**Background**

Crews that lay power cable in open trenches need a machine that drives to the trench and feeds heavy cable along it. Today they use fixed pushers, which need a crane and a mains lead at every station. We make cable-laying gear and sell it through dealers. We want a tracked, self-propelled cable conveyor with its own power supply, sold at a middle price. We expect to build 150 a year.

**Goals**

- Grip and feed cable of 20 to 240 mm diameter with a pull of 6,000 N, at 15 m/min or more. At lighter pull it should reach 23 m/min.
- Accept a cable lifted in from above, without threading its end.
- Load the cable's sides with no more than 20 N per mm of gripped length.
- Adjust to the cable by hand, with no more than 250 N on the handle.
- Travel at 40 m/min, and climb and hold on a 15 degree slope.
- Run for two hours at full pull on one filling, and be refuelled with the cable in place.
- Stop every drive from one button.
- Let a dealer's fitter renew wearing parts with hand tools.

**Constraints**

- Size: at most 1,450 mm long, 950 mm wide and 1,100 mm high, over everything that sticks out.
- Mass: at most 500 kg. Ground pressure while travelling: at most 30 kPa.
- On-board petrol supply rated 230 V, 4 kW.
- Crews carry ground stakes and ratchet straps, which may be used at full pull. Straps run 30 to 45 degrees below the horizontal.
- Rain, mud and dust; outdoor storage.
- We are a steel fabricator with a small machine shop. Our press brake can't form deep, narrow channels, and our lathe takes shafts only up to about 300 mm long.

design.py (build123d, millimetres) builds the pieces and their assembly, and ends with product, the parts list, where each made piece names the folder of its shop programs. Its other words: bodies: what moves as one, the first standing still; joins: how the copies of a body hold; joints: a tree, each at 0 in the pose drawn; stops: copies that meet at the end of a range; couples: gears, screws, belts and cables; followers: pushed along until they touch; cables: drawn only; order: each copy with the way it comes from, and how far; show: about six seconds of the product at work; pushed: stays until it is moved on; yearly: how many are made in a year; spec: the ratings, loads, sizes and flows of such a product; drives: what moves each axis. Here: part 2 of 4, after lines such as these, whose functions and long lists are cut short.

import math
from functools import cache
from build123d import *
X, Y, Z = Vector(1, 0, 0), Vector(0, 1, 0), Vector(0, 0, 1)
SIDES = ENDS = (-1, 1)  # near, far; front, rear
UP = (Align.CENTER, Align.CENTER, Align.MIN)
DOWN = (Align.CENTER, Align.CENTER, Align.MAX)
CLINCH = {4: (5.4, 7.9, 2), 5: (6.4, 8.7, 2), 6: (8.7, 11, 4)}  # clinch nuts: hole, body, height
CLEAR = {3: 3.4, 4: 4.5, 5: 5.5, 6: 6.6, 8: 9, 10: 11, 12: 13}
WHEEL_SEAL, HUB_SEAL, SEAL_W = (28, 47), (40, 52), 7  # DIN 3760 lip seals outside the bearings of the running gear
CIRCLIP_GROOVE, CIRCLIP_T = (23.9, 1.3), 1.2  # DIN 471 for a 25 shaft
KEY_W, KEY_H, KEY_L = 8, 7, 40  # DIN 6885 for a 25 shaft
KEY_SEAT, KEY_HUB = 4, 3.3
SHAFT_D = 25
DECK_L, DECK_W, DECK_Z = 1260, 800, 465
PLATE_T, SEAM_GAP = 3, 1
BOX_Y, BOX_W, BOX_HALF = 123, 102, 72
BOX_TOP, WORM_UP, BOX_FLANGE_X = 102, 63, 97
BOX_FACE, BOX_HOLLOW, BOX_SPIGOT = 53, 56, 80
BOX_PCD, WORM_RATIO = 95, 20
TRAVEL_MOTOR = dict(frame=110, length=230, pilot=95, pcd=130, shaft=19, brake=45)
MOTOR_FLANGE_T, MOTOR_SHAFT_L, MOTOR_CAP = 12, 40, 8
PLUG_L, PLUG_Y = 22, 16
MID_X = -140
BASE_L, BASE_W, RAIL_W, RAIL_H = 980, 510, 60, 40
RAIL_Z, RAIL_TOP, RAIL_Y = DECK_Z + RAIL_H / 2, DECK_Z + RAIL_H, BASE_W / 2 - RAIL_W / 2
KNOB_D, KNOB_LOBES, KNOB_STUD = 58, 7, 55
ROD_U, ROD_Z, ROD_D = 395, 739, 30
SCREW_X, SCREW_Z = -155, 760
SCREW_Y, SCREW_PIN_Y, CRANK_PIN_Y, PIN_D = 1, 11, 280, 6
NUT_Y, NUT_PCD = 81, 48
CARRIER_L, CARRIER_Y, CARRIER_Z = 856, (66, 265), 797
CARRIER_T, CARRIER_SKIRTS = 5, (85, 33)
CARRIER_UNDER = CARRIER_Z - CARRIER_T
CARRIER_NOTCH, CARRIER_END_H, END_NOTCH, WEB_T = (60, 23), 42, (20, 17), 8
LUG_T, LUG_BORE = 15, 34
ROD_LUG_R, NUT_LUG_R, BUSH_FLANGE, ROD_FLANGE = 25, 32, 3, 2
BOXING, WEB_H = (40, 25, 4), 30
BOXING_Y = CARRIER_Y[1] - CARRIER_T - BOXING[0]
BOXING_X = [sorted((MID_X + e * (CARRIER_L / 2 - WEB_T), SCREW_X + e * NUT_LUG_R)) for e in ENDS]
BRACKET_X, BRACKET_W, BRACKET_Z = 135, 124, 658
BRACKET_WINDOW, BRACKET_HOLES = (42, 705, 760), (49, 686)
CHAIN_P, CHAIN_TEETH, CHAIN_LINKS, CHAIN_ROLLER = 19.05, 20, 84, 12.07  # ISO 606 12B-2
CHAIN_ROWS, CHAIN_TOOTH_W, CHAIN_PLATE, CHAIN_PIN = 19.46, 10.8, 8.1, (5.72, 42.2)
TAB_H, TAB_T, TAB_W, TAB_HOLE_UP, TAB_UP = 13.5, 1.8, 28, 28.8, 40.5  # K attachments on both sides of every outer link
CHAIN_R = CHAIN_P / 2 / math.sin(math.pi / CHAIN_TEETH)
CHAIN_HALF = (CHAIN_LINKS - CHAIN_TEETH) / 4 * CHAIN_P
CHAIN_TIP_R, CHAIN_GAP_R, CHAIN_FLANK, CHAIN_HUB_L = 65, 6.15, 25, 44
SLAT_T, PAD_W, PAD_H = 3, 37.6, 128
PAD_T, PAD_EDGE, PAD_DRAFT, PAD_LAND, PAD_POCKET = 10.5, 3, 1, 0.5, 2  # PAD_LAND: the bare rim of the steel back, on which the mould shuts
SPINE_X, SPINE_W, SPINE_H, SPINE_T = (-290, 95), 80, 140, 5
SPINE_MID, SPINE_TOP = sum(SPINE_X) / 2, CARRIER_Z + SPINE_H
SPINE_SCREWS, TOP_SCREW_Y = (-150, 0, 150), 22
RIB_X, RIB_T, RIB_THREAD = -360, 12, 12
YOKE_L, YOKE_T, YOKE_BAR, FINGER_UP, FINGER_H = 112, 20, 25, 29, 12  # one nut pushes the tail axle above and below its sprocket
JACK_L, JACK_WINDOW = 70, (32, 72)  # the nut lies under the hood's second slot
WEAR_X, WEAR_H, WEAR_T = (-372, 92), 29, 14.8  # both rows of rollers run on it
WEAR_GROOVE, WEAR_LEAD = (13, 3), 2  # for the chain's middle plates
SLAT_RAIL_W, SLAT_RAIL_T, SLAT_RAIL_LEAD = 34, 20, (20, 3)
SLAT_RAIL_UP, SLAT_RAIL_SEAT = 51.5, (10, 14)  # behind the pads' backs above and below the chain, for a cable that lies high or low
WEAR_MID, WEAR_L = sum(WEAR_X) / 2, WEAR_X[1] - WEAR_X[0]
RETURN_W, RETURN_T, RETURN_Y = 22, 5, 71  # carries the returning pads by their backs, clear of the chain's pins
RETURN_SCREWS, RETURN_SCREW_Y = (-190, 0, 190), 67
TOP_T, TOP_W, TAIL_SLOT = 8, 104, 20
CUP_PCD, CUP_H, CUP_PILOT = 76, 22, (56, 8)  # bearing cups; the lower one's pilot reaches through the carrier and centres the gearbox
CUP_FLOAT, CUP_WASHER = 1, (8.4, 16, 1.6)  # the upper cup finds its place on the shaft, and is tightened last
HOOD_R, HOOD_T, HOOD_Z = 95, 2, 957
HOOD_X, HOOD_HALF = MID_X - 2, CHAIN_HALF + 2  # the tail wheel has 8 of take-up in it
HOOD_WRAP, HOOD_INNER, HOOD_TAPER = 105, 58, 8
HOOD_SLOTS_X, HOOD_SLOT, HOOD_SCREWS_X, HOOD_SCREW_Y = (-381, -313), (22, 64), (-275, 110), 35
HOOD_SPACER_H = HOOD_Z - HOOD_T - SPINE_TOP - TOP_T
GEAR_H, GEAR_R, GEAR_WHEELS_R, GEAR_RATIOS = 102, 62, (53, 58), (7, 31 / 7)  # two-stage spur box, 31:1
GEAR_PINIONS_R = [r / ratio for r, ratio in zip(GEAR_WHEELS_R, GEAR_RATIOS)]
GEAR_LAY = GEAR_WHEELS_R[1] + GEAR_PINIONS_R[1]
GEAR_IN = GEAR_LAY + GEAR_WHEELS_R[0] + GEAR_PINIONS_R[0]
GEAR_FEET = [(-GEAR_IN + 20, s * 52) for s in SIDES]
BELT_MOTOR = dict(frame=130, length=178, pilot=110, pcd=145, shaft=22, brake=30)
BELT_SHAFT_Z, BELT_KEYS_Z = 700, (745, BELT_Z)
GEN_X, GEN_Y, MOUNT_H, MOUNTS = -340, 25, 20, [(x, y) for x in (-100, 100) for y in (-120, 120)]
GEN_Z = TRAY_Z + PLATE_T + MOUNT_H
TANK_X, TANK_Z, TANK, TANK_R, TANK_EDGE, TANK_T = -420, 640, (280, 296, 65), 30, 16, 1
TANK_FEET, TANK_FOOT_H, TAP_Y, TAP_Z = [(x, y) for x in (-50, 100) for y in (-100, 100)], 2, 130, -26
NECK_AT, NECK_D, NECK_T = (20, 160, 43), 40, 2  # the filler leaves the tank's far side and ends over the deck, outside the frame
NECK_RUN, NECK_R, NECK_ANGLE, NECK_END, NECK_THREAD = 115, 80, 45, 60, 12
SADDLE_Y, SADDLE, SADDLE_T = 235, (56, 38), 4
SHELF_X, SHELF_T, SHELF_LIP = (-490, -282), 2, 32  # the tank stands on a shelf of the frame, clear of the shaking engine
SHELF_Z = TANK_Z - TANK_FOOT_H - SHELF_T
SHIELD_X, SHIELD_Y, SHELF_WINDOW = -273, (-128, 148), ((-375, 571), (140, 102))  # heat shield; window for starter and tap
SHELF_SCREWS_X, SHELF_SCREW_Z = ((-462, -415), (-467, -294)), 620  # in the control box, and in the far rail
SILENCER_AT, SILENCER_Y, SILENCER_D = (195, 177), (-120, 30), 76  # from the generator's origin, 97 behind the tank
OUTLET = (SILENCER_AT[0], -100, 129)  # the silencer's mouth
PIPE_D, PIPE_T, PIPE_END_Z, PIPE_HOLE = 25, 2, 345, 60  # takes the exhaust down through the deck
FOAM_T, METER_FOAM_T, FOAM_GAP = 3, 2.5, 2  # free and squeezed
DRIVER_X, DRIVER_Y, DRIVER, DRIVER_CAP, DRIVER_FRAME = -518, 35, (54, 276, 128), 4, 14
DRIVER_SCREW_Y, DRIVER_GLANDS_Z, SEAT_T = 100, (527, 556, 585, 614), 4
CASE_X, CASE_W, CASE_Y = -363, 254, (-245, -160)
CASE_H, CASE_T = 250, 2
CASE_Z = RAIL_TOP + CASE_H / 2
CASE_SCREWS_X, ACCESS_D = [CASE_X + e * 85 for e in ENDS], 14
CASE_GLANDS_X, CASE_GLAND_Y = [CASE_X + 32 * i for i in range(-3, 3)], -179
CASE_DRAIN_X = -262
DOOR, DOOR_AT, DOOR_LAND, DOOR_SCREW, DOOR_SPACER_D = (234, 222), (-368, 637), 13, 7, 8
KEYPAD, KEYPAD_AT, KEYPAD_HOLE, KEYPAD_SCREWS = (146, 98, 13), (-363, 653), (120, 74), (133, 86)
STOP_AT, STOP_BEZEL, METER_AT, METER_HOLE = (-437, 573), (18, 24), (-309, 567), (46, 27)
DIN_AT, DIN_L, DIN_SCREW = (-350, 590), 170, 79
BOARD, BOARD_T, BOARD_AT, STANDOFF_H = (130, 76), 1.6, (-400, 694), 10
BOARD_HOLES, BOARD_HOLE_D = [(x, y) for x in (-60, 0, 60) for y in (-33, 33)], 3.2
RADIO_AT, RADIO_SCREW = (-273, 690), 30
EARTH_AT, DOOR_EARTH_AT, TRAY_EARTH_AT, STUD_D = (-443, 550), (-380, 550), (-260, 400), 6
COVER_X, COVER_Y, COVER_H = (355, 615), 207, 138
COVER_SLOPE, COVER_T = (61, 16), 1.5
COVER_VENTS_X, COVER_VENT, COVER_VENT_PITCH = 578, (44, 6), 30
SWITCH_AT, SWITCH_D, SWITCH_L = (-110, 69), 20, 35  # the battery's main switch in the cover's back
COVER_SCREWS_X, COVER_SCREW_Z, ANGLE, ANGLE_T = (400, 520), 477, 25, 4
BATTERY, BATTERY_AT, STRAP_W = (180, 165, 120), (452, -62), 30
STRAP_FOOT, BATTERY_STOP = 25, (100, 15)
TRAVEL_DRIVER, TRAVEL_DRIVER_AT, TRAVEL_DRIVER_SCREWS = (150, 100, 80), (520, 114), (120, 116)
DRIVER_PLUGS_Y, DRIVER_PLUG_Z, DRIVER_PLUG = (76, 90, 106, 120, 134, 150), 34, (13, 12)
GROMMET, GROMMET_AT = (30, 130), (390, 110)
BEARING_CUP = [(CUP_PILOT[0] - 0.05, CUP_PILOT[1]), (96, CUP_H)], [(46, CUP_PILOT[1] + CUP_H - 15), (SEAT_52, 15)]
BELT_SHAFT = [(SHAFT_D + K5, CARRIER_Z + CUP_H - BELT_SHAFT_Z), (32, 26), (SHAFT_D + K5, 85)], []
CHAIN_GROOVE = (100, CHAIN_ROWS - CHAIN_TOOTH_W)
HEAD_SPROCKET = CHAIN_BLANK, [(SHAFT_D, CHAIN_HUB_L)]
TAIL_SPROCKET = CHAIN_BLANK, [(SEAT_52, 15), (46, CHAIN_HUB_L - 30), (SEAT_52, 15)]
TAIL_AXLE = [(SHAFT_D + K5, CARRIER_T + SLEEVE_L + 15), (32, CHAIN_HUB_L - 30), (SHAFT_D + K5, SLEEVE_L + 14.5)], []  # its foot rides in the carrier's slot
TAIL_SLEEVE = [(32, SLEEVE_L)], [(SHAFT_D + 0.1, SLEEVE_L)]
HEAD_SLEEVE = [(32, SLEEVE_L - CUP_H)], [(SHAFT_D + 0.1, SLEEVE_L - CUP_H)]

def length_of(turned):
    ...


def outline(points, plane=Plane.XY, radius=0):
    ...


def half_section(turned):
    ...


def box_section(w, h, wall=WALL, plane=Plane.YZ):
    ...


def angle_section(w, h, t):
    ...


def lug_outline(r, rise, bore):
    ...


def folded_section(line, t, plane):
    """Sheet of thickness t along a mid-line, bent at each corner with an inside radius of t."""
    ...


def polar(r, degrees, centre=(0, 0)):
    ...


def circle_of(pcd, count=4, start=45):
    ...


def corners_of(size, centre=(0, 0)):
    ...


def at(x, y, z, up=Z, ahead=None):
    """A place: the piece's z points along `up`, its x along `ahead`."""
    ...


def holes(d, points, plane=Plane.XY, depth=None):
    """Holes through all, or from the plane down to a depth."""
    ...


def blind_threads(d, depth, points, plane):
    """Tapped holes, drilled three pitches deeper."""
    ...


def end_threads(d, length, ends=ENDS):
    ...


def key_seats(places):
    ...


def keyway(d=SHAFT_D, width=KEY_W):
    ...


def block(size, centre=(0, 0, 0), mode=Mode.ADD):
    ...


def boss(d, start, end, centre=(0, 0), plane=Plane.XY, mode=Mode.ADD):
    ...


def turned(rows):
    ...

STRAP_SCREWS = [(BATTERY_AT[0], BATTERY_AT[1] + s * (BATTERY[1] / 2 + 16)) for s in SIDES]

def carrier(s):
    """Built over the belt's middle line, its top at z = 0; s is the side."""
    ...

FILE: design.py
def bearing_holes(seat, screw, start, slot_w):
    """Seat and screw holes of a bearing cup at the head, and the tail axle's slot."""
    holes(seat, [(CHAIN_HALF, 0)])
    holes(screw, [(CHAIN_HALF + x, y) for x, y in circle_of(CUP_PCD, start=start)])
    with BuildSketch() as slot:
        with Locations((-CHAIN_HALF, 0)):
            SlotCenterToCenter(TAIL_SLOT, slot_w)
    extrude(slot.sketch, TOP_T, both=True, mode=Mode.SUBTRACT)


@cache
def make_near_carrier():
    return carrier(-1)


@cache
def make_far_carrier():
    return carrier(1)


@cache
def make_carrier_end():
    """Stands between the skirts; its top edge is on y = 0, and x runs outward."""
    width = CARRIER_Y[1] - CARRIER_Y[0] - 2 * CARRIER_T
    with BuildPart() as part:
        with BuildSketch():
            Rectangle(width, CARRIER_END_H, align=(Align.CENTER, Align.MAX))
            fillet(vertices().group_by(Axis.Y)[-1], CARRIER_T + 0.5)
            with Locations((width / 2, -CARRIER_END_H)):
                Rectangle(*END_NOTCH, align=(Align.MAX, Align.MIN), mode=Mode.SUBTRACT)
        extrude(amount=WEB_T / 2, both=True)
    return part.part


@cache
def make_carrier_web():
    """From the inner skirt, at x = 0, to the angles; its top edge is on y = 0."""
    with BuildPart() as part:
        with BuildSketch():
            Rectangle(BOXING_Y - CARRIER_Y[0] - CARRIER_T, WEB_H, align=(Align.MIN, Align.MAX))
            fillet(vertices().sort_by_distance((0, 0, 0))[0], CARRIER_T + 0.5)
        extrude(amount=WEB_T / 2, both=True)
    return part.part


def boxing_angle(x0, x1):
    with BuildPart() as part:
        extrude(angle_section(*BOXING), (x1 - x0) / 2, both=True)
    return part.part


@cache
def make_tail_angle():
    return boxing_angle(*BOXING_X[0])


@cache
def make_head_angle():
    return boxing_angle(*BOXING_X[1])


@cache
def make_rod_lug():
    with BuildPart() as part:
        extrude(lug_outline(ROD_LUG_R, CARRIER_UNDER - ROD_Z, LUG_BORE), LUG_T / 2, both=True)
    return part.part


@cache
def make_nut_lug():
    with BuildPart() as part:
        extrude(lug_outline(NUT_LUG_R, CARRIER_UNDER - SCREW_Z, LUG_BORE), LUG_T / 2, both=True)
        holes(6, circle_of(NUT_PCD))
    return part.part


@cache
def make_window_bracket():
    width, sill, crown = BRACKET_WINDOW
    with BuildPart() as part:
        with BuildSketch():
            with Locations((0, BRACKET_Z)):
                Rectangle(BRACKET_W, CARRIER_Z - CARRIER_SKIRTS[1] - BRACKET_Z, align=(Align.CENTER, Align.MIN))
            with Locations((0, sill)):
                Rectangle(width, crown - width / 2 - sill, align=(Align.CENTER, Align.MIN), mode=Mode.SUBTRACT)
            with Locations((0, crown - width / 2)):
                Circle(width / 2, mode=Mode.SUBTRACT)
        extrude(amount=CARRIER_T / 2, both=True)
        holes(CLEAR[8], [(e * BRACKET_HOLES[0], BRACKET_HOLES[1]) for e in ENDS])
    return part.part


SPINE_L = SPINE_X[1] - SPINE_X[0]
SPINE_TOP_HOLES = [(x, s * TOP_SCREW_Y) for x in SPINE_SCREWS for s in SIDES]
SPINE_SIDE_HOLES = [(x, z) for x in SPINE_SCREWS for z in (-SLAT_RAIL_UP, 0, SLAT_RAIL_UP)]
TOP_SCREWS = [(SPINE_MID + x, y) for x, y in SPINE_TOP_HOLES] + [(RIB_X, s * TOP_SCREW_Y) for s in SIDES]
HOOD_SCREWS = [(x, s * HOOD_SCREW_Y) for x in HOOD_SCREWS_X for s in SIDES]


@cache
def make_spine():
    with BuildPart() as part:
        extrude(box_section(SPINE_W, SPINE_H, SPINE_T), SPINE_L / 2, both=True)
        holes(5, SPINE_TOP_HOLES, Plane.XY.offset(SPINE_H / 2), SPINE_T)
        holes(5, SPINE_SIDE_HOLES, Plane.XZ.offset(SPINE_W / 2), SPINE_T)
    return part.part


@cache
def make_tension_rib():
    with BuildPart() as part:
        Box(SPINE_W, SPINE_H, RIB_T)
        with BuildSketch():
            with GridLocations(0, 2 * FINGER_UP, 1, 2):
                Rectangle(YOKE_T + 1, FINGER_H + 1)
        extrude(amount=RIB_T, both=True, mode=Mode.SUBTRACT)
        holes(12, [(0, 0)])
        blind_threads(5, RIB_THREAD, [(s * TOP_SCREW_Y, 0) for s in SIDES], Plane((0, SPINE_H / 2, 0), X, Y))
    return part.part


@cache
def yoke_blank():
    with BuildPart() as part:
        with BuildSketch():
            Rectangle(YOKE_L, 2 * FINGER_UP + FINGER_H, align=(Align.MIN, Align.CENTER))
            RectangleRounded(2 * (YOKE_L - YOKE_BAR), 2 * FINGER_UP - FINGER_H, 4, mode=Mode.SUBTRACT)
        extrude(amount=YOKE_T / 2, both=True)
    return part.part


@cache
def make_tail_yoke():
    """Its fingers pass through the rib, and bear on the tail sleeves at x = 0."""
    with BuildPart() as part:
        add(yoke_blank())
        holes(CLEAR[12], [(0, 0)], Plane.YZ)
    return part.part


SUNK_D, SUNK_Z = 11.4, WEAR_T - WEAR_GROOVE[1]  # countersink for ISO 10642 M5
WEAR_ENDS = [x - SPINE_MID for x in WEAR_X]


@cache
def make_wear_rail():
    """Its back is at z = 0; x is measured from the spine's middle."""
    x0, x1 = WEAR_ENDS
    with BuildPart() as part:
        block((x1 - x0, WEAR_H, WEAR_T), ((x0 + x1) / 2, 0, WEAR_T / 2))
        chamfer(part.edges().group_by(Axis.Z)[-1].filter_by(Axis.Y), WEAR_LEAD)
        block((DECK_L, WEAR_GROOVE[0], 2 * WEAR_GROOVE[1]), (0, 0, WEAR_T), Mode.SUBTRACT)
        with Locations([(x, 0, SUNK_Z) for x in SPINE_SCREWS]):
            CounterSinkHole(CLEAR[5] / 2, SUNK_D / 2, counter_sink_angle=90)
    return part.part


@cache
def slat_rail_blank():
    (x0, x1), (run, drop), w = WEAR_ENDS, SLAT_RAIL_LEAD, SLAT_RAIL_W
    with BuildPart() as part:
        extrude(outline([(x0, 0), (x1, 0), (x1, w - drop), (x1 - run, w), (x0 + run, w), (x0, w - drop)]), SLAT_RAIL_T / 2, both=True)
    return part.part


@cache
def make_slat_rail():
    """A renewable sliding strip, screwed to the spine's side at y = 0."""
    (seat, under), face = SLAT_RAIL_SEAT, Plane((0, SLAT_RAIL_W, 0), X, Y)
    with BuildPart() as part:
        add(slat_rail_blank())
        holes(CLEAR[5], [(x, 0) for x in SPINE_SCREWS], face)
        holes(seat, [(x, 0) for x in SPINE_SCREWS], face, SLAT_RAIL_W - under)
    return part.part


@cache
def make_return_guide():
    """Lies on the carrier at z = 0; y runs outward from its screws."""
    with BuildPart() as part:
        block((WEAR_L, RETURN_W, RETURN_T), (0, RETURN_Y - RETURN_SCREW_Y, RETURN_T / 2))
        chamfer(part.edges().group_by(Axis.Z)[-1].filter_by(Axis.Y), WEAR_LEAD)
        with Locations([(x, 0, RETURN_T) for x in RETURN_SCREWS]):
            CounterSinkHole(CLEAR[5] / 2, SUNK_D / 2, counter_sink_angle=90)
    return part.part


@cache
def make_top_plate():
    with BuildPart() as part:
        with BuildSketch():
            SlotCenterToCenter(2 * CHAIN_HALF, TOP_W)
            for x, size in zip(HOOD_SLOTS_X, (HOOD_SLOT, JACK_WINDOW)):
                with Locations((x - MID_X, 0)):
                    RectangleRounded(*size, 4, mode=Mode.SUBTRACT)
        extrude(amount=TOP_T)
        bearing_holes(CUP_PILOT[0] + 2 * CUP_FLOAT, 8 + 2 * CUP_FLOAT, 0, CLEAR[12])
        holes(CLEAR[5], [(x - MID_X, y) for x, y in TOP_SCREWS])
        holes(5, [(x - MID_X, y) for x, y in HOOD_SCREWS])
    return part.part


@cache
def make_bearing_cup():
    """Screwed through its plain holes under the sprocket, and by its tapped holes above it."""
    with BuildPart() as part:
        revolve(half_section(BEARING_CUP), Axis.Z)
        holes(CLEAR[8], circle_of(CUP_PCD))
        holes(8, circle_of(CUP_PCD, start=0))
    return part.part


@cache
def make_belt_shaft():
    with BuildPart() as part:
        revolve(half_section(BELT_SHAFT), Axis.Z)
        key_seats([z - BELT_SHAFT_Z for z in BELT_KEYS_Z])
    return part.part


def roller_gap(reach):
    """A tooth gap on +x: a flank's outer end at `reach` from its start, that start, and the same mirrored."""
    start = polar(CHAIN_GAP_R, 90 + CHAIN_FLANK, (CHAIN_R, 0))
    end = polar(reach, CHAIN_FLANK, start)
    return end, start, (start[0], -start[1]), (end[0], -end[1])


def chain_sprocket(rows):
    a, b, c, d = roller_gap(9)
    with BuildSketch() as gap:
        with BuildLine():
            ThreePointArc(b, (CHAIN_R - CHAIN_GAP_R, 0), c)
            Polyline(c, d, a, b)
        make_face()
    with BuildPart() as part:
        revolve(half_section(rows), Axis.Z)
        with BuildSketch(Plane.XY.offset(CHAIN_HUB_L / 2)):
            Circle(CHAIN_TIP_R + 1)
            Circle(CHAIN_GROOVE[0] / 2, mode=Mode.SUBTRACT)
        extrude(amount=CHAIN_GROOVE[1] / 2, both=True, mode=Mode.SUBTRACT)
        with BuildSketch():
            with PolarLocations(0, CHAIN_TEETH):
                add(gap.sketch)
        extrude(amount=CHAIN_HUB_L, dir=Z, mode=Mode.SUBTRACT)
        if rows is HEAD_SPROCKET:
            keyway()
    return part.part


@cache
def make_head_sprocket():
    return chain_sprocket(HEAD_SPROCKET)


@cache
def make_tail_sprocket():
    return chain_sprocket(TAIL_SPROCKET)


@cache
def make_tail_axle():
    with BuildPart() as part:
        revolve(half_section(TAIL_AXLE), Axis.Z)
        end_threads(12, length_of(TAIL_AXLE), [1])
    return part.part


@cache
def make_tail_sleeve():
    return turned(TAIL_SLEEVE)


@cache
def make_head_sleeve():
    return turned(HEAD_SLEEVE)


HALF_PINS = [(-CHAIN_HALF + i * CHAIN_P, CHAIN_R) for i in range((CHAIN_LINKS - CHAIN_TEETH) // 2)] + [polar(CHAIN_R, 90 - 360 * i / CHAIN_TEETH, (CHAIN_HALF, 0)) for i in range(CHAIN_TEETH // 2)]
CHAIN_PINS = [Vector(e * x, e * y) for e in (1, -1) for x, y in HALF_PINS]
LINKS = [((a + b) / 2, Z.cross(b - a).normalized()) for a, b in zip(CHAIN_PINS, CHAIN_PINS[1:] + CHAIN_PINS[:1])]  # middle, outward
SLATS = [at(*(middle + out * TAB_H), out, Z) for middle, out in LINKS[::2]]
PAD_SCREWS = [(e * TAB_HOLE_UP, 0) for e in ENDS]


@cache
def make_chain():
    """Duplex chain with two tabs on every outer link."""
    spokes = [(a[1] + b[1]) / (1 + a[1].dot(b[1])) for a, b in zip(LINKS[-1:] + LINKS, LINKS)]
    plates = outline([p + n * CHAIN_PLATE for p, n in zip(CHAIN_PINS, spokes)][::-1]) - outline([p - n * CHAIN_PLATE for p, n in zip(CHAIN_PINS, spokes)][::-1])
    root = CHAIN_ROWS - TAB_T
    with BuildPart() as tabs:
        extrude(outline([(root, -7), (root + TAB_T, -7), (root + TAB_T, -TAB_T), (TAB_UP, -TAB_T), (TAB_UP, 0), (root, 0)], Plane.XZ), TAB_W / 2, both=True)
        mirror(about=Plane.YZ)
        holes(CLEAR[5], PAD_SCREWS)
    with BuildPart() as part:
        for z, t in ((0, 7.6), (CHAIN_ROWS - TAB_T, 4), (TAB_T - CHAIN_ROWS, 4)):
            extrude(Pos(0, 0, z) * plates, t / 2, both=True)
        with Locations(CHAIN_PINS):
            Cylinder(CHAIN_ROLLER / 2, 2 * CHAIN_ROWS - 2)
            Cylinder(CHAIN_PIN[0] / 2, CHAIN_PIN[1])
        with Locations(SLATS):
            add(tabs.part)
    return part.part


@cache
def make_pad_back():
    """Screwed to the chain's tabs from behind; its face is at z = 0."""
    with BuildPart() as part:
        Box(PAD_H, PAD_W, SLAT_T, align=DOWN)
        holes(5, PAD_SCREWS)
    return part.part


@cache
def make_belt_pad():
    """65 Shore A and proof against oil, vulcanised on its steel back at z = 0."""
    with BuildPart() as part:
        with BuildSketch():
            Rectangle(PAD_H - 2 * PAD_LAND, PAD_W - 2 * PAD_LAND)
        extrude(amount=PAD_T, taper=PAD_DRAFT)
        chamfer(part.edges().group_by(Axis.Z)[-1].filter_by(Axis.Y), PAD_EDGE)
        holes(5, PAD_SCREWS, Plane.XY.offset(PAD_POCKET), PAD_POCKET)  # for the screws' tips
    return part.part


@cache
def make_hood_top():
    """Its open side is at -y; the near one is turned over."""
    tip = polar(HOOD_R, 90 - HOOD_WRAP, (HOOD_HALF, 0))
    with BuildPart() as part:
        with BuildSketch():
            with BuildLine():
                Line((0, -HOOD_INNER), (HOOD_HALF - HOOD_TAPER, -HOOD_INNER))
                Line((HOOD_HALF - HOOD_TAPER, -HOOD_INNER), tip)
                RadiusArc(tip, (HOOD_HALF, HOOD_R), -HOOD_R)
                Line((HOOD_HALF, HOOD_R), (0, HOOD_R))
                mirror(about=Plane.YZ)
            make_face()
            with Locations([(x - HOOD_X, 0) for x in HOOD_SLOTS_X]):
                RectangleRounded(*HOOD_SLOT, 2, mode=Mode.SUBTRACT)
        extrude(amount=HOOD_T / 2, both=True)
        holes(CLEAR[5], [(x - HOOD_X, y) for x, y in HOOD_SCREWS])
    return part.part


SKIRT_H = HOOD_Z - HOOD_T - CARRIER_Z - 1


@cache
def make_hood_skirt():
    with BuildPart() as part:
        with BuildSketch():
            with BuildLine():
                tips = []
                for r in (HOOD_R, HOOD_R - HOOD_T):
                    end = polar(r, 90 - HOOD_WRAP, (HOOD_HALF, 0))
                    Line((0, r), (HOOD_HALF, r))
                    RadiusArc((HOOD_HALF, r), end, r)
                    tips.append(end)
                Line(*tips)
                mirror(about=Plane.YZ)
            make_face()
        extrude(amount=SKIRT_H, dir=Z)
    return part.part


# ---------------------------------------------------------------- control box and rear cover

CASE_D = CASE_Y[1] - CASE_Y[0]


def on_case(points):
    """From (x, height) to the control box's own sketch plane."""
    return [(x - CASE_X, z - CASE_Z) for x, z in points]


DOORWAY = [size - 2 * DOOR_LAND for size in DOOR]
DOOR_SCREWS = corners_of((DOOR[0] - 2 * DOOR_SCREW, DOOR[1] - 2 * DOOR_SCREW), DOOR_AT)
DIN_SCREWS = [(DIN_AT[0] + e * DIN_SCREW, DIN_AT[1]) for e in ENDS]
RADIO_SCREWS = [(RADIO_AT[0], RADIO_AT[1] + e * RADIO_SCREW) for e in ENDS]
BOARD_SCREWS = [(BOARD_AT[0] + x, BOARD_AT[1] + y) for x, y in BOARD_HOLES]
KEYPAD_FIXINGS = corners_of(KEYPAD_SCREWS, KEYPAD_AT)
LIP_SCREWS = [(x, SHELF_SCREW_Z) for x in SHELF_SCREWS_X[0]]


@cache
def make_case_front():
    """Front and sides; the front's outside is at z = 0."""
    t = CASE_T
    x, h = (CASE_W - t) / 2, CASE_H / 2 - t
    with BuildPart() as part:
        extrude(folded_section([(-x, t - CASE_D), (-x, -t / 2), (x, -t / 2), (x, t - CASE_D)], t, Plane.XZ), h, both=True)
        chamfer(part.edges().group_by(Axis.Z)[0].filter_by(Axis.X), t + 0.5)
        with BuildSketch():
            with Locations(on_case([DOOR_AT])):
                RectangleRounded(*DOORWAY, 3)
        extrude(amount=-t, mode=Mode.SUBTRACT)
        holes(CLINCH[4][0], on_case(DOOR_SCREWS))
    return part.part


@cache
def make_case_back():
    """Back, roof and floor, in the same frame as the front."""
    t = CASE_T
    y, z = (CASE_H - t) / 2, t / 2 - CASE_D
    floor = Plane((0, -CASE_H / 2, 0), X, -Y)
    with BuildPart() as part:
        extrude(folded_section([(-y, 0), (-y, z), (y, z), (y, 0)], t, Plane.YZ), CASE_W / 2, both=True)
        holes(CLINCH[6][0], [(x - CASE_X, CASE_Y[0] + RAIL_Y) for x in CASE_SCREWS_X], floor, t)
        holes(16.2, [(x - CASE_X, CASE_Y[0] - CASE_GLAND_Y) for x in CASE_GLANDS_X], floor, t)
        holes(5, [(CASE_DRAIN_X - CASE_X, CASE_Y[0] - CASE_GLAND_Y)], floor, t)
        holes(CLINCH[4][0], on_case(DIN_SCREWS + RADIO_SCREWS))
        holes(CLEAR[5], on_case(LIP_SCREWS))
        holes(4.2, on_case(BOARD_SCREWS))
        holes(STUD_D, on_case([EARTH_AT]))
        holes(10, on_case([RADIO_AT]))
    return part.part


@cache
def make_case_door():
    with BuildPart() as part:
        with BuildSketch():
            with Locations(on_case([DOOR_AT])):
                RectangleRounded(*DOOR, 3)
            for place, size in ((KEYPAD_AT, KEYPAD_HOLE), (METER_AT, METER_HOLE)):
                with Locations(on_case([place])):
                    Rectangle(*size, mode=Mode.SUBTRACT)
        extrude(amount=CASE_T)
        holes(CLEAR[4], on_case(DOOR_SCREWS + KEYPAD_FIXINGS))
        holes(16.2, on_case([STOP_AT]))
        holes(STUD_D, on_case([DOOR_EARTH_AT]))
    return part.part


@cache
def make_door_gasket():
    """Closed-cell foam, drawn at its free thickness; spacers in its holes stop the door at FOAM_GAP."""
    with BuildPart() as part:
        with BuildSketch():
            with Locations(on_case([DOOR_AT])):
                RectangleRounded(*DOOR, 3)
                RectangleRounded(*DOORWAY, 3, mode=Mode.SUBTRACT)
        extrude(amount=FOAM_T)
        holes(DOOR_SPACER_D, on_case(DOOR_SCREWS))
    return part.part


@cache
def make_control_board():
    with BuildPart() as part:
        Box(*BOARD, BOARD_T, align=UP)
        holes(BOARD_HOLE_D, BOARD_HOLES)
    return part.part


def cover_line(inset):
    """The rear cover's section, inset from its outside."""
    y, (run, drop) = COVER_Y - inset, COVER_SLOPE
    slope = math.atan2(drop, run)
    eave = (y, COVER_H - drop - inset * math.tan(math.pi / 4 - slope / 2))
    ridge = (COVER_Y - run - inset * math.tan(slope / 2), COVER_H - inset)
    half = [(y, 0.5), eave, ridge]
    return half + [(-y, z) for y, z in half[::-1]]


@cache
def make_rear_cover():
    with BuildPart() as part:
        extrude(folded_section(cover_line(COVER_T / 2), COVER_T, Plane.YZ.offset(COVER_X[0])), COVER_X[1] - COVER_X[0], dir=X)
        holes(CLEAR[4], [(x, COVER_SCREW_Z - DECK_Z) for x in COVER_SCREWS_X], Plane.XZ)
        with BuildSketch(Plane.XY.offset(COVER_H)):
            with Locations((COVER_VENTS_X, 0)):
                with GridLocations(0, COVER_VENT_PITCH, 1, 3):
                    SlotOverall(*COVER_VENT)
        extrude(amount=-COVER_T, mode=Mode.SUBTRACT)
    return part.part


@cache
def make_cover_back():
    with BuildPart() as part:
        with BuildSketch():
            Polygon(*cover_line(COVER_T + 0.1), align=None)
            fillet(vertices().group_by(Axis.Y)[1] + vertices().group_by(Axis.Y)[2], 2 * COVER_T)
            with Locations((55, COVER_H / 2)):
                with GridLocations(110, 16, 2, 4):
                    SlotOverall(80, 5, mode=Mode.SUBTRACT)
        extrude(amount=COVER_T)
        holes(SWITCH_D + 0.3, [SWITCH_AT])
    return part.part


@cache
def make_battery_strap():
    t = CASE_T
    y, z = BATTERY[1] / 2 + 0.5 + t / 2, BATTERY[2] + FOAM_GAP + t / 2
    with BuildPart() as part:
        line = [(-y - STRAP_FOOT, t / 2), (-y, t / 2), (-y, z), (y, z), (y, t / 2), (y + STRAP_FOOT, t / 2)]
        extrude(folded_section(line, t, Plane.YZ), STRAP_W / 2, both=True)
        holes(CLEAR[5], [(0, y - BATTERY_AT[1]) for _, y in STRAP_SCREWS])
    return part.part


@cache
def make_battery_pad():
    with BuildPart() as part:
        Box(STRAP_W, BATTERY[1], FOAM_T, align=DOWN)
    return part.part


# ---------------------------------------------------------------- fuel and exhaust

PIPE_L = GEN_Z + OUTLET[2] - PIPE_END_Z


@cache
def make_tail_pipe():
    """From the silencer's mouth down."""
    with BuildPart() as part:
        boss(PIPE_D, -PIPE_L, 0)
        holes(PIPE_D - 2 * PIPE_T, [(0, 0)])
    return part.part


@cache
def make_tank_shelf():
    """Parts the tank from engine, exhaust and driver: a lip on the control box, a leg on the far rail, and a heat shield behind the tank."""
    t, (x0, x1), ((window_x, window_z), window) = SHELF_T, SHELF_X, SHELF_WINDOW
    near, far, foot = CASE_Y[1] + t / 2, (BASE_W + t) / 2, RAIL_Z - 12 - SHELF_Z
    lip, leg = Plane.XZ.offset(t - near), Plane.XZ.offset(t - far)
    with BuildPart() as part:
        extrude(folded_section([(near, -SHELF_LIP), (near, t / 2), (far, t / 2), (far, foot)], t, Plane.YZ.offset(x0)), x1 - x0, dir=X)
        extrude(folded_section([(x1, t / 2), (SHIELD_X, t / 2), (SHIELD_X, TANK_Z + TANK[2] - SHELF_Z)], t, Plane.XZ.offset(-SHIELD_Y[0])), SHIELD_Y[1] - SHIELD_Y[0], dir=Y)
        with BuildSketch():
            with Locations((TANK_X, 0)):
                RectangleRounded(TANK[0] / 2, TANK[1], TANK_R, align=(Align.MAX, Align.CENTER))
        extrude(amount=t)
        with BuildSketch(leg):
            with Locations((window_x, window_z - SHELF_Z)):
                RectangleRounded(*window, 10)
        extrude(amount=-2 * t, mode=Mode.SUBTRACT)
        holes(CLINCH[5][0], [(x, z - SHELF_Z) for x, z in LIP_SCREWS], lip, 2 * t)
        holes(CLEAR[5], [(x, RAIL_Z - SHELF_Z) for x in SHELF_SCREWS_X[1]], leg, 2 * t)
        holes(CLEAR[6], [(TANK_X + x, y) for x, y in TANK_FEET])
        holes(40, [(TANK_X, TAP_Y)])
    return part.part


@cache
def make_neck_saddle():
    with BuildPart() as part:
        Box(*SADDLE, SADDLE_T, align=(Align.CENTER, Align.MIN, Align.CENTER))
        holes(NECK_D, [(0, TANK_FOOT_H + NECK_AT[2])])
    return part.part


NECK_BEND = polar(NECK_R, NECK_ANGLE - 90, (NECK_RUN, NECK_R))
NECK_MOUTH = polar(NECK_END, NECK_ANGLE, NECK_BEND)


@cache
def make_filler_neck():
    """From the tank's stub along y, and up; its mouth has a thread M40 x 1.5."""
    with BuildPart() as part:
        with BuildLine(Plane.YZ) as path:
            run = Line((0, 0), (NECK_RUN, 0))
            TangentArc(run @ 1, NECK_BEND, tangent=run % 1)
            Line(NECK_BEND, NECK_MOUTH)
        with BuildSketch(Plane.XZ):
            Circle(NECK_D / 2)
            Circle(NECK_D / 2 - NECK_T, mode=Mode.SUBTRACT)
        sweep(path=path.line)
    return part.part


# ---------------------------------------------------------------- bought units

@cache
def motor_case(frame, length, pilot, pcd, shaft, **_):
    """Ribbed square motor; its flange is at z = 0, its shaft points to +z and its two sockets to +x."""
    half, body = frame / 2, length - MOTOR_CAP
    with BuildPart() as part:
        with BuildSketch():
            RectangleRounded(frame, frame, 6)
        extrude(amount=-MOTOR_FLANGE_T)
        with BuildSketch():
            Rectangle(frame, frame)
            with Locations(corners_of((frame, frame))):
                RectangleRounded(2 * (half - pcd / 8 ** 0.5) + 17, 2 * (half - pcd / 8 ** 0.5) + 17, 8, mode=Mode.SUBTRACT)
            with PolarLocations(half, 4):
                with Locations((0, -0.21 * frame), (0, 0.21 * frame), (0, -0.04 * frame), (0, 0.04 * frame)):
                    Rectangle(8, 5, mode=Mode.SUBTRACT)
        extrude(amount=-body)
        boss(pilot, 0, 3)
        for s in SIDES:
            boss(20, half - 5, half + PLUG_L, (s * PLUG_Y, 30 - length), Plane.YZ)
        boss(0.8 * frame, -body, -MOTOR_FLANGE_T - 4, mode=Mode.SUBTRACT)
        holes(shaft + 6.1, [(0, 0)])
        holes(CLEAR[8], circle_of(pcd))
    return part.part


@cache
def motor_stator(frame, length, brake, **_):
    with BuildPart() as part:
        boss(0.8 * frame, 30 + brake - length, -25)
        holes(0.5 * frame + 1, [(0, 0)])
    return part.part


@cache
def motor_rotor(frame, length, shaft, brake, **_):
    with BuildPart() as part:
        boss(shaft + 6, MOTOR_CAP + 4 - length, 3)
        boss(0.5 * frame, 35 + brake - length, -30)
        boss(shaft, 3, MOTOR_SHAFT_L)
        block((6, 6, 28), (shaft / 2, 0, MOTOR_SHAFT_L - 17))  # its key
    return part.part


@cache
def motor_brake(frame, length, shaft, brake, **_):
    with BuildPart() as part:
        boss(0.8 * frame, 22 - length, 22 + brake - length)
        holes(shaft + 6.1, [(0, 0)])
    return part.part


@cache
def motor_encoder(frame, length, shaft, **_):
    with BuildPart() as part:
        with BuildSketch(Plane.XY.offset(-length)):
            Rectangle(frame - 2, frame - 2)
            chamfer(vertices(), 0.33 * frame)
        extrude(amount=MOTOR_CAP)
        boss(48, MOTOR_CAP - length, 20 - length)
        boss(shaft + 6.1, MOTOR_CAP + 3 - length, 20 - length, mode=Mode.SUBTRACT)
    return part.part


WORM_PLANE = Plane((0, WORM_UP, 0), Y, X)
BOX_COVER_Z = 39

@cache
def make_worm_case():
    """The output's axis is z; the worm runs along x above it."""
    pad, mid, high = (20, 40), (BOX_TOP - BOX_HALF) / 2, BOX_TOP + BOX_HALF
    pads = corners_of((BOX_W - pad[0], high - pad[1]), (0, mid))
    front = Plane((-BOX_HALF, 0, 0), Z, -X)
    with BuildPart() as part:
        with BuildSketch():
            with Locations((0, mid)):
                RectangleRounded(2 * BOX_HALF, high, 4)
        extrude(amount=BOX_W / 2, both=True)
        with BuildSketch(front):
            with Locations((0, mid)):
                Rectangle(BOX_W, high)
                Rectangle(26, high, mode=Mode.SUBTRACT)
            with Locations(pads):
                Rectangle(*pad, mode=Mode.SUBTRACT)
        extrude(amount=-4, mode=Mode.SUBTRACT)
        holes(8.5, pads, front, 10)
        with BuildSketch(Plane.XY.offset(BOX_COVER_Z), Plane.XY.offset(-BOX_W / 2)):
            with Locations((1, mid)):
                RectangleRounded(2 * BOX_HALF - 20, high - 18, 8)
        extrude(amount=BOX_W / 2 - BOX_COVER_Z, mode=Mode.SUBTRACT)
        boss(74, BOX_HALF, BOX_FLANGE_X - 12, plane=WORM_PLANE)
        with BuildSketch(WORM_PLANE.offset(BOX_FLANGE_X)):
            RectangleRounded(TRAVEL_MOTOR["frame"], TRAVEL_MOTOR["frame"], 6)
        extrude(amount=-12)
        holes(8, circle_of(TRAVEL_MOTOR["pcd"]), WORM_PLANE.offset(BOX_FLANGE_X), 12)
        holes(TRAVEL_MOTOR["pilot"] + 0.05, [(0, 0)], WORM_PLANE.offset(BOX_FLANGE_X), 4)
        boss(104, -30, 30, mode=Mode.SUBTRACT)  # oil room
        boss(52, -40, 40, plane=WORM_PLANE, mode=Mode.SUBTRACT)
        boss(30.1, -58, BOX_FLANGE_X, plane=WORM_PLANE, mode=Mode.SUBTRACT)
        holes(40.1, [(0, 0)])
    return part.part


@cache
def make_worm_cover():
    with BuildPart() as part:
        boss(BOX_PCD - 5, BOX_COVER_Z, BOX_FACE)
        for lobe in circle_of(BOX_PCD, 8):
            boss(17, BOX_COVER_Z, BOX_FACE, lobe)
        boss(BOX_SPIGOT, BOX_FACE, BOX_HOLLOW)
        holes(8, circle_of(BOX_PCD, 8))
        holes(66, [(0, 0)])
    return part.part


@cache
def make_worm_seal():
    return turned(([(66, BOX_HOLLOW - BOX_COVER_Z - 1)], [(40.1, BOX_HOLLOW - BOX_COVER_Z - 1)]))


@cache
def make_worm_plug():
    return turned(([(36, 4)], []))


@cache
def make_worm_wheel():
    with BuildPart() as part:
        Cylinder(20, 2 * BOX_HOLLOW)
        Cylinder(WORM_UP - 18.5, 26)
        Cylinder(24, 59.9)
        holes(SHAFT_D + 0.04, [(0, 0)])
        keyway()
    return part.part


def motor_socket(shaft, top):
    """The keyed bore of a gearbox's input, from z = top down."""
    holes(shaft + 0.04, [(0, 0)], Plane.XY.offset(top), MOTOR_SHAFT_L)
    block((6.4, 6, MOTOR_SHAFT_L), (shaft / 2, 0, top - MOTOR_SHAFT_L / 2), Mode.SUBTRACT)


@cache
def make_worm():
    with BuildPart() as part:
        boss(30, -57, BOX_FLANGE_X - 5)
        boss(36, -30, 30)
        for e in ENDS:
            boss(48, 36 * e - 3.95, 36 * e + 3.95)  # its bearings
        motor_socket(TRAVEL_MOTOR["shaft"], BOX_FLANGE_X - 5)
    return part.part


@cache
def make_gear_case():
    """The output's axis is z, the top is at z = 0."""
    frame = BELT_MOTOR["frame"]
    below = Plane((-GEAR_IN, 0, -GEAR_H), X, -Z)
    with BuildPart() as part:
        with BuildSketch():
            Circle(GEAR_R)
            Rectangle(GEAR_IN, 2 * GEAR_R, align=(Align.MAX, Align.CENTER))
            with Locations((-GEAR_IN, 0)):
                RectangleRounded(frame, frame, 12)
            with Locations([(x, s * GEAR_R) for x in (-25, -50) for s in SIDES]):
                Rectangle(8, 4)
        extrude(amount=-GEAR_H)
        with BuildSketch(Plane.XY.offset(-18)):
            with Locations((-GEAR_LAY / 2, 0)):
                SlotCenterToCenter(GEAR_LAY, 2 * GEAR_WHEELS_R[1] + 2)
            with Locations((-GEAR_IN, 0)):
                Circle(30)
        extrude(amount=36 - GEAR_H, mode=Mode.SUBTRACT)
        holes(36.1, [(0, 0)])
        boss(20.1, 6 - GEAR_H, -6, (-GEAR_LAY, 0), mode=Mode.SUBTRACT)
        boss(15.1, -20, -6, (-GEAR_IN, 0), mode=Mode.SUBTRACT)
        holes(CUP_PILOT[0], [(0, 0)], depth=4)
        holes(36.1, [(0, 0)], below, 20)
        holes(BELT_MOTOR["pilot"] + 0.05, [(0, 0)], below, 4)
        holes(8, circle_of(BELT_MOTOR["pcd"]), below, 16)
        holes(8, circle_of(CUP_PCD) + GEAR_FEET, depth=16)
    return part.part


GEAR_STAGES_Z = ((-51, -37), (-35, -20))


@cache
def make_gear_input():
    """z points down from the box's top."""
    with BuildPart() as part:
        boss(15, 7, 52)
        boss(2 * GEAR_PINIONS_R[0] - 0.1, -GEAR_STAGES_Z[0][1], -GEAR_STAGES_Z[0][0])
        boss(36, 52, GEAR_H - 5)
        for z in (18.05, GEAR_H - 26):
            boss(44, z, z + 7.95)  # its bearings
        motor_socket(BELT_MOTOR["shaft"], GEAR_H - 5)
    return part.part


@cache
def make_gear_layshaft():
    with BuildPart() as part:
        boss(20, 7 - GEAR_H, -7)
        boss(2 * GEAR_WHEELS_R[0] - 0.5, *GEAR_STAGES_Z[0])
        boss(2 * GEAR_PINIONS_R[1] - 0.5, *GEAR_STAGES_Z[1])
    return part.part


@cache
def make_gear_output():
    with BuildPart() as part:
        boss(36, -GEAR_H, -1)
        for z in (-26, 18.05 - GEAR_H):
            boss(48, z, z + 7.95)  # its bearings
        boss(2 * GEAR_WHEELS_R[1] - 0.5, *GEAR_STAGES_Z[1])
        holes(SHAFT_D + 0.04, [(0, 0)])
        keyway()
    return part.part


GEN_AXIS = Plane((-15, 0, 112), X, Y)
GEN_SOCKET, CARBURETTOR, EXHAUST_PORT = (70, -128, 100), (2, 55, 220), (128, 15, 180)
SET_PANEL, SET_PANEL_AT, BREAKER = (62, 60, 85), (103, 130, 204), (36, 45, 12)


@cache
def make_engine():
    """224 cc single of 7.5 hp with an inclined finned cylinder, on a base plate."""
    barrel = Plane(GEN_AXIS.origin + Vector(0, 30, 0), Y, (math.cos(math.radians(35)), 0, math.sin(math.radians(35))))
    with BuildPart() as part:
        Box(250, 280, 10, align=UP)
        with BuildSketch(GEN_AXIS.offset(-30)):
            with Locations((0, 14)):
                RectangleRounded(160, 176, 25)
        extrude(amount=120)
        boss(200, 90, 140, plane=GEN_AXIS)  # fan shroud
        boss(150, 140, 160, plane=GEN_AXIS)  # recoil starter, through whose slots the flywheel's fan draws its air
        with Locations([GEN_AXIS.location * Rot(0, 0, 20 * i) * Pos(50, 0, 160) for i in range(18)]):
            Box(36, 7, 8, mode=Mode.SUBTRACT)
        boss(70, 60, 140, plane=barrel)
        with Locations([barrel.location * Pos(0, 0, 85 + 10 * i) for i in range(5)]):
            Box(96, 90, 3)
        boss(30, 90, EXHAUST_PORT[0], EXHAUST_PORT[1:], Plane.YZ)
        boss(12, 180, 210, (GEN_AXIS.origin.X, 150))  # its rope guide and handle
        block((80, 16, 16), (GEN_AXIS.origin.X, 150, 218))
        block((80, 100, 60), (-60, 30, 216))  # air filter
        block((44, 44, 46), (CARBURETTOR[0], CARBURETTOR[1] - 22, 209))
        holes(8, MOUNTS, Plane.XY.offset(10), 10)
    return part.part


@cache
def make_alternator():
    """Permanent-magnet type, on the crankshaft's end."""
    with BuildPart() as part:
        boss(184, -76, -30, plane=GEN_AXIS)
        with Locations([GEN_AXIS.location * Rot(0, 0, 30 * i) * Pos(55, 0, -76) for i in range(12)]):
            Box(36, 8, 8, mode=Mode.SUBTRACT)
    return part.part


@cache
def make_inverter():
    """Its fins stand in the air of the alternator's fan, which keeps it under 40 K above the day; the outlet is on its back."""
    with BuildPart() as part:
        block((175, 50, 170), (2.5, GEN_SOCKET[1] + 25, 95))
        with Locations([(0, GEN_SOCKET[1] + 50, 30 + 13 * i) for i in range(11)]):
            Box(200, 36, 8, mode=Mode.SUBTRACT)
    return part.part


@cache
def make_set_panel():
    """Faces the far side, with the engine's switch and the breaker; a duct takes its leads to the inverter and its outlet."""
    x, y, z = SET_PANEL_AT
    with BuildPart() as part:
        block(SET_PANEL, SET_PANEL_AT)
        block((18, 25, z - 10), (116, 112.5, (z + 10) / 2))
        block((30, 240, 30), (105, -8, 32))
        block((21, 6, 14), (x, y + SET_PANEL[1] / 2 + 3, z - 28))
    return part.part


@cache
def make_breaker():
    """Its lever is worked through a rubber boot."""
    with BuildPart() as part:
        Box(*BREAKER, align=UP)
        block((28, 8, 8), (0, 6, BREAKER[2] + 4))
    return part.part


@cache
def make_silencer():
    x, z = SILENCER_AT
    with BuildPart() as part:
        boss(SILENCER_D, *SILENCER_Y, (x, -z), Plane((0, 0, 0), X, Y))
        boss(PIPE_D, EXHAUST_PORT[0], x, EXHAUST_PORT[1:], Plane.YZ)
        block((x - 65, 4, 25), ((x + 65) / 2, -26, z - 25))  # stay to the crankcase
        boss(PIPE_D, OUTLET[2], z, OUTLET[:2])
        boss(PIPE_D - 2 * PIPE_T, OUTLET[2], z, OUTLET[:2], mode=Mode.SUBTRACT)
    return part.part


def tank_body(inset):
    with BuildPart() as part:
        with BuildSketch(Plane.XY.offset(inset)):
            RectangleRounded(TANK[0] - 2 * inset, TANK[1] - 2 * inset, TANK_R - inset)
        extrude(amount=TANK[2] - 2 * inset)
        fillet(part.edges().group_by(Axis.Z)[-1], TANK_EDGE - inset)
    return part.part


@cache
def make_fuel_tank():
    """Five litres."""
    stub, under = Plane((NECK_AT[0], 0, NECK_AT[2]), X, Y), Plane((0, 0, -TANK_FOOT_H), X, -Z)
    with BuildPart() as part:
        add(tank_body(0))
        add(tank_body(TANK_T), mode=Mode.SUBTRACT)
        boss(NECK_D, NECK_AT[1] - 26, NECK_AT[1], plane=stub)
        boss(NECK_D - 2 * NECK_T, NECK_AT[1] - 26, NECK_AT[1], plane=stub, mode=Mode.SUBTRACT)
        for foot in TANK_FEET:
            boss(16, -TANK_FOOT_H, 12, foot)
        holes(6, TANK_FEET, under, 11)
    return part.part


@cache
def make_fuel_tap():
    with BuildPart() as part:
        boss(18, TAP_Z - 8, 0)
        block((6, 10, 22), (0, 12, TAP_Z))  # its wing
    return part.part


@cache
def make_fuel_cap():
    """Vented; it seats on the neck's mouth at z = 0."""
    with BuildPart() as part:
        boss(50, -NECK_THREAD + 2, 6)
        holes(NECK_D, [(0, 0)], depth=NECK_THREAD)
    return part.part


@cache
def make_rubber_mount():
    with BuildPart() as part:
        boss(30, 0, MOUNT_H)
        boss(8, MOUNT_H, MOUNT_H + 10)
        boss(8, 0, 11, mode=Mode.SUBTRACT)
    return part.part


@cache
def make_belt_driver():
    depth, length, high = DRIVER
    with BuildPart() as part:
        with BuildSketch(Plane.XZ):
            with Locations((0, high / 2)):
                RectangleRounded(depth, high, 4)
            with Locations([(e * depth / 2, z) for e in ENDS for z in (36, 92)]):
                Rectangle(6, 3, mode=Mode.SUBTRACT)
            with Locations([(e * depth / 2, high / 2) for e in ENDS]):
                Rectangle(3, high - 16, mode=Mode.SUBTRACT)
        extrude(amount=length / 2, both=True)
        with BuildSketch(Plane.XZ.offset(length / 2), Plane.XZ.offset(DRIVER_FRAME - length / 2)):
            with Locations((0, high / 2)):
                RectangleRounded(depth, high, 4)
        extrude(amount=-DRIVER_FRAME)
        holes(6, [(0, s * DRIVER_SCREW_Y) for s in SIDES], Plane((0, 0, 0), X, -Z), 12)
    return part.part


@cache
def make_driver_cap():
    with BuildPart() as part:
        with BuildSketch():
            RectangleRounded(DRIVER[0] - 3, DRIVER[2] - 3, 4)
        extrude(amount=DRIVER_CAP)
    return part.part


@cache
def make_driver_gland():
    with BuildPart() as part:
        with BuildSketch():
            RegularPolygon(12, 6, major_radius=False)
        extrude(amount=6)
        boss(22, 6, 22)
        holes(10, [(0, 0)])
    return part.part


@cache
def make_travel_driver():
    length, width, high = TRAVEL_DRIVER
    with BuildPart() as part:
        Box(length, width + 30, 4, align=UP)
        Box(length, width, high, align=UP)
        with Locations((0, 0, high)):
            with GridLocations(0, 12, 1, 10):
                Box(length, 7, 30, mode=Mode.SUBTRACT)
        for y in DRIVER_PLUGS_Y:
            boss(DRIVER_PLUG[0], -length / 2 - DRIVER_PLUG[1], -length / 2, (y - TRAVEL_DRIVER_AT[1], DRIVER_PLUG_Z), Plane.YZ)
        holes(CLEAR[5], corners_of(TRAVEL_DRIVER_SCREWS))
    return part.part


BATTERY_PLUG, BATTERY_PLUG_AT = (40, 24, 12), (-62, 45)


@cache
def make_battery():
    with BuildPart() as part:
        with BuildSketch():
            RectangleRounded(*BATTERY[:2], 6)
        extrude(amount=BATTERY[2])
        block(BATTERY_PLUG, (*BATTERY_PLUG_AT, BATTERY[2] + BATTERY_PLUG[2] / 2))  # covers both poles and the fuse
    return part.part


@cache
def make_grommet():
    with BuildPart() as part:
        for grow, start, end in ((6, -2, 0), (0, 0, PLATE_T), (6, PLATE_T, PLATE_T + 2)):
            with BuildSketch(Plane.XY.offset(start)):
                SlotOverall(GROMMET[1] + grow, GROMMET[0] + grow, rotation=90)
                SlotOverall(GROMMET[1] - 4, GROMMET[0] - 4, rotation=90, mode=Mode.SUBTRACT)
            extrude(amount=end - start)
    return part.part


@cache
def make_main_switch():
    with BuildPart() as part:
        boss(SWITCH_D, -SWITCH_L, 0)
        boss(30, 0, 3)
    return part.part


@cache
def make_main_knob():
    with BuildPart() as part:
        boss(22, 3, 5)
        block((8, 28, 8), (0, 0, 9))
    return part.part


DISPLAY, DISPLAY_AT = (74, 44), (2, 0)


def gasket_face(outside, inside, screws=()):
    """A gasket, and the groove that holds it in the back of a unit."""
    with BuildSketch() as sketch:
        RectangleRounded(*outside, 3)
        Rectangle(*inside, mode=Mode.SUBTRACT)
        for screw in screws:
            with Locations(screw):
                Circle(3.5, mode=Mode.SUBTRACT)
    return sketch.sketch


KEYPAD_SEAL = gasket_face((KEYPAD[0] - 2, KEYPAD[1] - 2), KEYPAD_HOLE, corners_of(KEYPAD_SCREWS))
METER_SEAL = gasket_face((METER_HOLE[0] + 5, METER_HOLE[1] + 5), METER_HOLE)
RADIO_SEAL = gasket_face((24, 24), (12, 12))


def gasket(face, free=FOAM_T):
    """Closed-cell foam, drawn at its free thickness."""
    with BuildPart() as part:
        extrude(Pos(0, 0, FOAM_GAP) * face, -free)
    return part.part


@cache
def make_keypad():
    with BuildPart() as part:
        with BuildSketch():
            RectangleRounded(*KEYPAD[:2], 4)
        extrude(amount=KEYPAD[2])
        chamfer(part.edges().group_by(Axis.Z)[-1], 1.5)
        Box(KEYPAD_HOLE[0] - 1, KEYPAD_HOLE[1] - 1, 12, align=DOWN)
        block((*DISPLAY, 6), (*DISPLAY_AT, KEYPAD[2]), Mode.SUBTRACT)
        extrude(KEYPAD_SEAL, FOAM_GAP, mode=Mode.SUBTRACT)
        holes(4, corners_of(KEYPAD_SCREWS), Plane((0, 0, 0), X, -Z), 10)
    return part.part


@cache
def make_display():
    with BuildPart() as part:
        Box(*DISPLAY, 2, align=UP)
    return part.part


@cache
def make_keypad_key():
    return turned(([(10, 1.5)], []))


@cache
def make_stop_body():
    with BuildPart() as part:
        boss(16, 0, 26)
        with BuildSketch(Plane.XY.offset(26)):
            RectangleRounded(*STOP_BEZEL, 1.5)
        extrude(amount=3)
    return part.part


@cache
def make_stop_cap():
    return turned(([(14, 6)], []))


@cache
def make_meter():
    """Snaps into the door by two barbs."""
    w, h = METER_HOLE[0] - 0.4, METER_HOLE[1] - 0.4
    with BuildPart() as part:
        Box(w + 7, h + 7, 3, align=UP)
        Box(w, h, 13, align=DOWN)
        extrude(METER_SEAL, FOAM_GAP, mode=Mode.SUBTRACT)
        for e in ENDS:
            block((2, 10, 10), (e * (w / 2 - 2), 0, -8), Mode.SUBTRACT)
            extrude(outline([(e * w / 2, -CASE_T), (e * (w / 2 + 0.7), -CASE_T), (e * w / 2, -CASE_T - 5)], Plane.XZ), 4, both=True)
    return part.part


@cache
def make_meter_glass():
    with BuildPart() as part:
        Box(METER_HOLE[0] - 4, METER_HOLE[1] - 5, 1, align=UP)
    return part.part


DIN_H = 7.5  # EN 60715 top-hat rail, 35 x 7.5


@cache
def make_din_rail():
    half = [(13.5, 0), (13.5, DIN_H - 1), (17.5, DIN_H - 1), (17.5, DIN_H), (12.5, DIN_H), (12.5, 1)]
    with BuildPart() as part:
        extrude(outline(half + [(-y, z) for y, z in half[::-1]], Plane.YZ), DIN_L / 2, both=True)
        holes(CLEAR[4], [(e * DIN_SCREW, 0) for e in ENDS])
    return part.part


MODULE_H, MODULE_D = 82, 62


@cache
def din_module(width):
    """Terminal block, contactor or power supply, hooked on the rail."""
    with BuildPart() as part:
        block((width, MODULE_H, 40), (0, 0, 22))
        block((width, 45, MODULE_D - 42), (0, 0, (MODULE_D + 42) / 2))
        block((width, 35, 1), (0, 0, DIN_H - 0.5), Mode.SUBTRACT)
        block((width, 33, DIN_H), (0, 0, DIN_H / 2), Mode.SUBTRACT)
    return part.part


@cache
def make_radio():
    with BuildPart() as part:
        Box(36, 2 * RADIO_SCREW + 12, 2, align=UP)
        Box(36, 46, 24, align=UP)
        boss(9, -25, 0)  # aerial
        extrude(RADIO_SEAL, FOAM_GAP, mode=Mode.SUBTRACT)
        holes(CLEAR[4], [(0, e * RADIO_SCREW) for e in ENDS])
    return part.part


@cache
def make_knob():
    with BuildPart() as part:
        with BuildSketch(Plane.XY.offset(8)):
            Circle(KNOB_D / 2)
            with PolarLocations(KNOB_D / 2 + 12, KNOB_LOBES):
                Circle(15, mode=Mode.SUBTRACT)
            fillet(vertices(), 5)
        extrude(amount=20)
        revolve(outline([(KNOB_D / 2 - 9, 28), (KNOB_D / 2 + 1, 23), (KNOB_D / 2 + 1, 28)], Plane.XZ), Axis.Z, mode=Mode.SUBTRACT)
        boss(26, 0, 8)
        boss(8, -KNOB_STUD, 0)
    return part.part


CLIP_W, CLIP_H, CLIP_WINDOW, CLIP_WINDOW_Y = 50, 13, (18, 9.5), 12.5


@cache
def make_cable_clip():
    with BuildPart() as part:
        with BuildSketch(Plane.YZ):
            RectangleRounded(CLIP_W, CLIP_H, 1, align=(Align.CENTER, Align.MIN))
            with Locations([(s * CLIP_WINDOW_Y, 0) for s in SIDES]):
                RectangleRounded(CLIP_WINDOW[0], 2 * CLIP_WINDOW[1], 4, mode=Mode.SUBTRACT)
        extrude(amount=8, both=True)
        holes(CLEAR[3], [(0, 0)])
    return part.part


# ---------------------------------------------------------------- standard parts

HEX = {6: (10, 4, 5.2), 8: (13, 5.3, 6.8), 10: (16, 6.4, 8.4), 12: (18, 7.5, 10.8), 16: (24, 10, 14.8), 20: (30, 12.5, 18)}  # across flats, head, nut
CAP = {3: (5.5, 2.5), 4: (7, 3), 5: (8.5, 4), 6: (10, 5), 8: (13, 6), 10: (16, 8), 12: (18, 10)}  # head, key


def hexagon(flats, z, amount, mode=Mode.ADD):
    with BuildSketch(Plane.XY.offset(z)) as sketch:
        RegularPolygon(flats / 2, 6, major_radius=False)
    extrude(sketch.sketch, amount, mode=mode)


def hex_head(flats, high):
    hexagon(flats, 0, high)
    revolve(outline([(flats / 2, high), (flats, high - flats * 0.3), (flats, high)], Plane.XZ), Axis.Z, mode=Mode.SUBTRACT)


@cache
def hex_bolt(d, length):
    with BuildPart() as part:
        hex_head(*HEX[d][:2])
        boss(d, -length, 0)
    return part.part


@cache
def hex_nut(d, high=None, flats=None):
    with BuildPart() as part:
        hex_head(flats or HEX[d][0], high or HEX[d][2])
        holes(d, [(0, 0)])
    return part.part


@cache
def cap_screw(d, length):
    with BuildPart() as part:
        boss(CAP[d][0], 0, d)
        boss(d, -length, 0)
        hexagon(CAP[d][1], d, -0.55 * d, Mode.SUBTRACT)
    return part.part


@cache
def button_screw(d, length):
    with BuildPart() as part:
        revolve(outline([(0, -length), (d / 2, -length), (d / 2, 0), (0.95 * d, 0), (0.95 * d, 0.1 * d), (0.75 * d, 0.35 * d), (0.4 * d, 0.55 * d), (0, 0.55 * d)], Plane.XZ), Axis.Z)
        hexagon(0.6 * d, 0.55 * d, -0.35 * d, Mode.SUBTRACT)
    return part.part


@cache
def sunk_screw(d, length):
    with BuildPart() as part:
        revolve(outline([(0, -length), (d / 2, -length), (d / 2, -0.62 * d), (1.12 * d, 0), (0, 0)], Plane.XZ), Axis.Z)
        hexagon(0.6 * d, 0, -0.4 * d, Mode.SUBTRACT)
    return part.part


@cache
def set_screw(d, length):
    with BuildPart() as part:
        boss(d, -length, 0)
        hexagon(d / 2, 0, -d / 2, Mode.SUBTRACT)
    return part.part


@cache
def ring(bore, outside, high):
    with BuildPart() as part:
        boss(outside, 0, high)
        holes(bore, [(0, 0)])
    return part.part


@cache
def inner_ring(size):
    return turned(([(size[3], size[2])], [(size[0], size[2])]))


@cache
def outer_ring(size):
    return turned(([(size[1], size[2])], [(size[3] + 0.6, size[2])]))


@cache
def lip_seal(shaft, outside):
    """Open toward the bearing at z = 0; its lip is drawn 0.2 into the shaft."""
    lip, rim = shaft / 2, outside / 2
    with BuildPart() as part:
        revolve(outline([(rim - 2, 0), (rim, 0), (rim, SEAL_W), (lip + 1, SEAL_W), (lip - 0.2, 2.5), (lip + 2, 1.5), (lip + 3, SEAL_W - 2), (rim - 2, SEAL_W - 2)], Plane.XZ), Axis.Z)
    return part.part


@cache
def make_circlip():
    r = CIRCLIP_GROOVE[0] / 2
    with BuildPart() as part:
        with BuildSketch():
            with Locations((-0.6, 0)):
                Circle(r + 2.4)
            with Locations([(r + 1.7, s * 3.4) for s in SIDES]):
                Circle(2.3)
                Circle(1, mode=Mode.SUBTRACT)
            Circle(r, mode=Mode.SUBTRACT)
            Rectangle(2 * r, 2, align=(Align.MIN, Align.CENTER), mode=Mode.SUBTRACT)
        extrude(amount=CIRCLIP_T)
    return part.part


@cache
def spring_pin(length):
    return turned(([(PIN_D, length)], [(PIN_D - 2.4, length)]))


@cache
def make_key():
    with BuildPart() as part:
        with BuildSketch(Plane.YZ.offset(SHAFT_D / 2 - KEY_SEAT)):
            SlotOverall(KEY_L, KEY_W, rotation=90)
        extrude(amount=KEY_H)
    return part.part


@cache
def make_hood_spacer():
    with BuildPart() as part:
        hexagon(10, 0, HOOD_SPACER_H)
        boss(5, -7, 0)
        boss(5, 2, HOOD_SPACER_H, mode=Mode.SUBTRACT)
    return part.part


@cache
def clinch_nut(d):
    shank, body, high = CLINCH[d]
    with BuildPart() as part:
        boss(body, 0, high)
        boss(shank, -0.9, 0)
        holes(d, [(0, 0)])
    return part.part


@cache
def make_stud():
    """Clinched in; its head lies flush at z = 0."""
    with BuildPart() as part:
        boss(STUD_D, 0, 16)
    return part.part


@cache
def make_gland():
    with BuildPart() as part:
        boss(16, -8, 0)
        hexagon(19, 0, 3.5)
        boss(15.2, 3.5, 5.5)
        boss(21.2, 5.5, 25)
        holes(10, [(0, 0)])
    return part.part
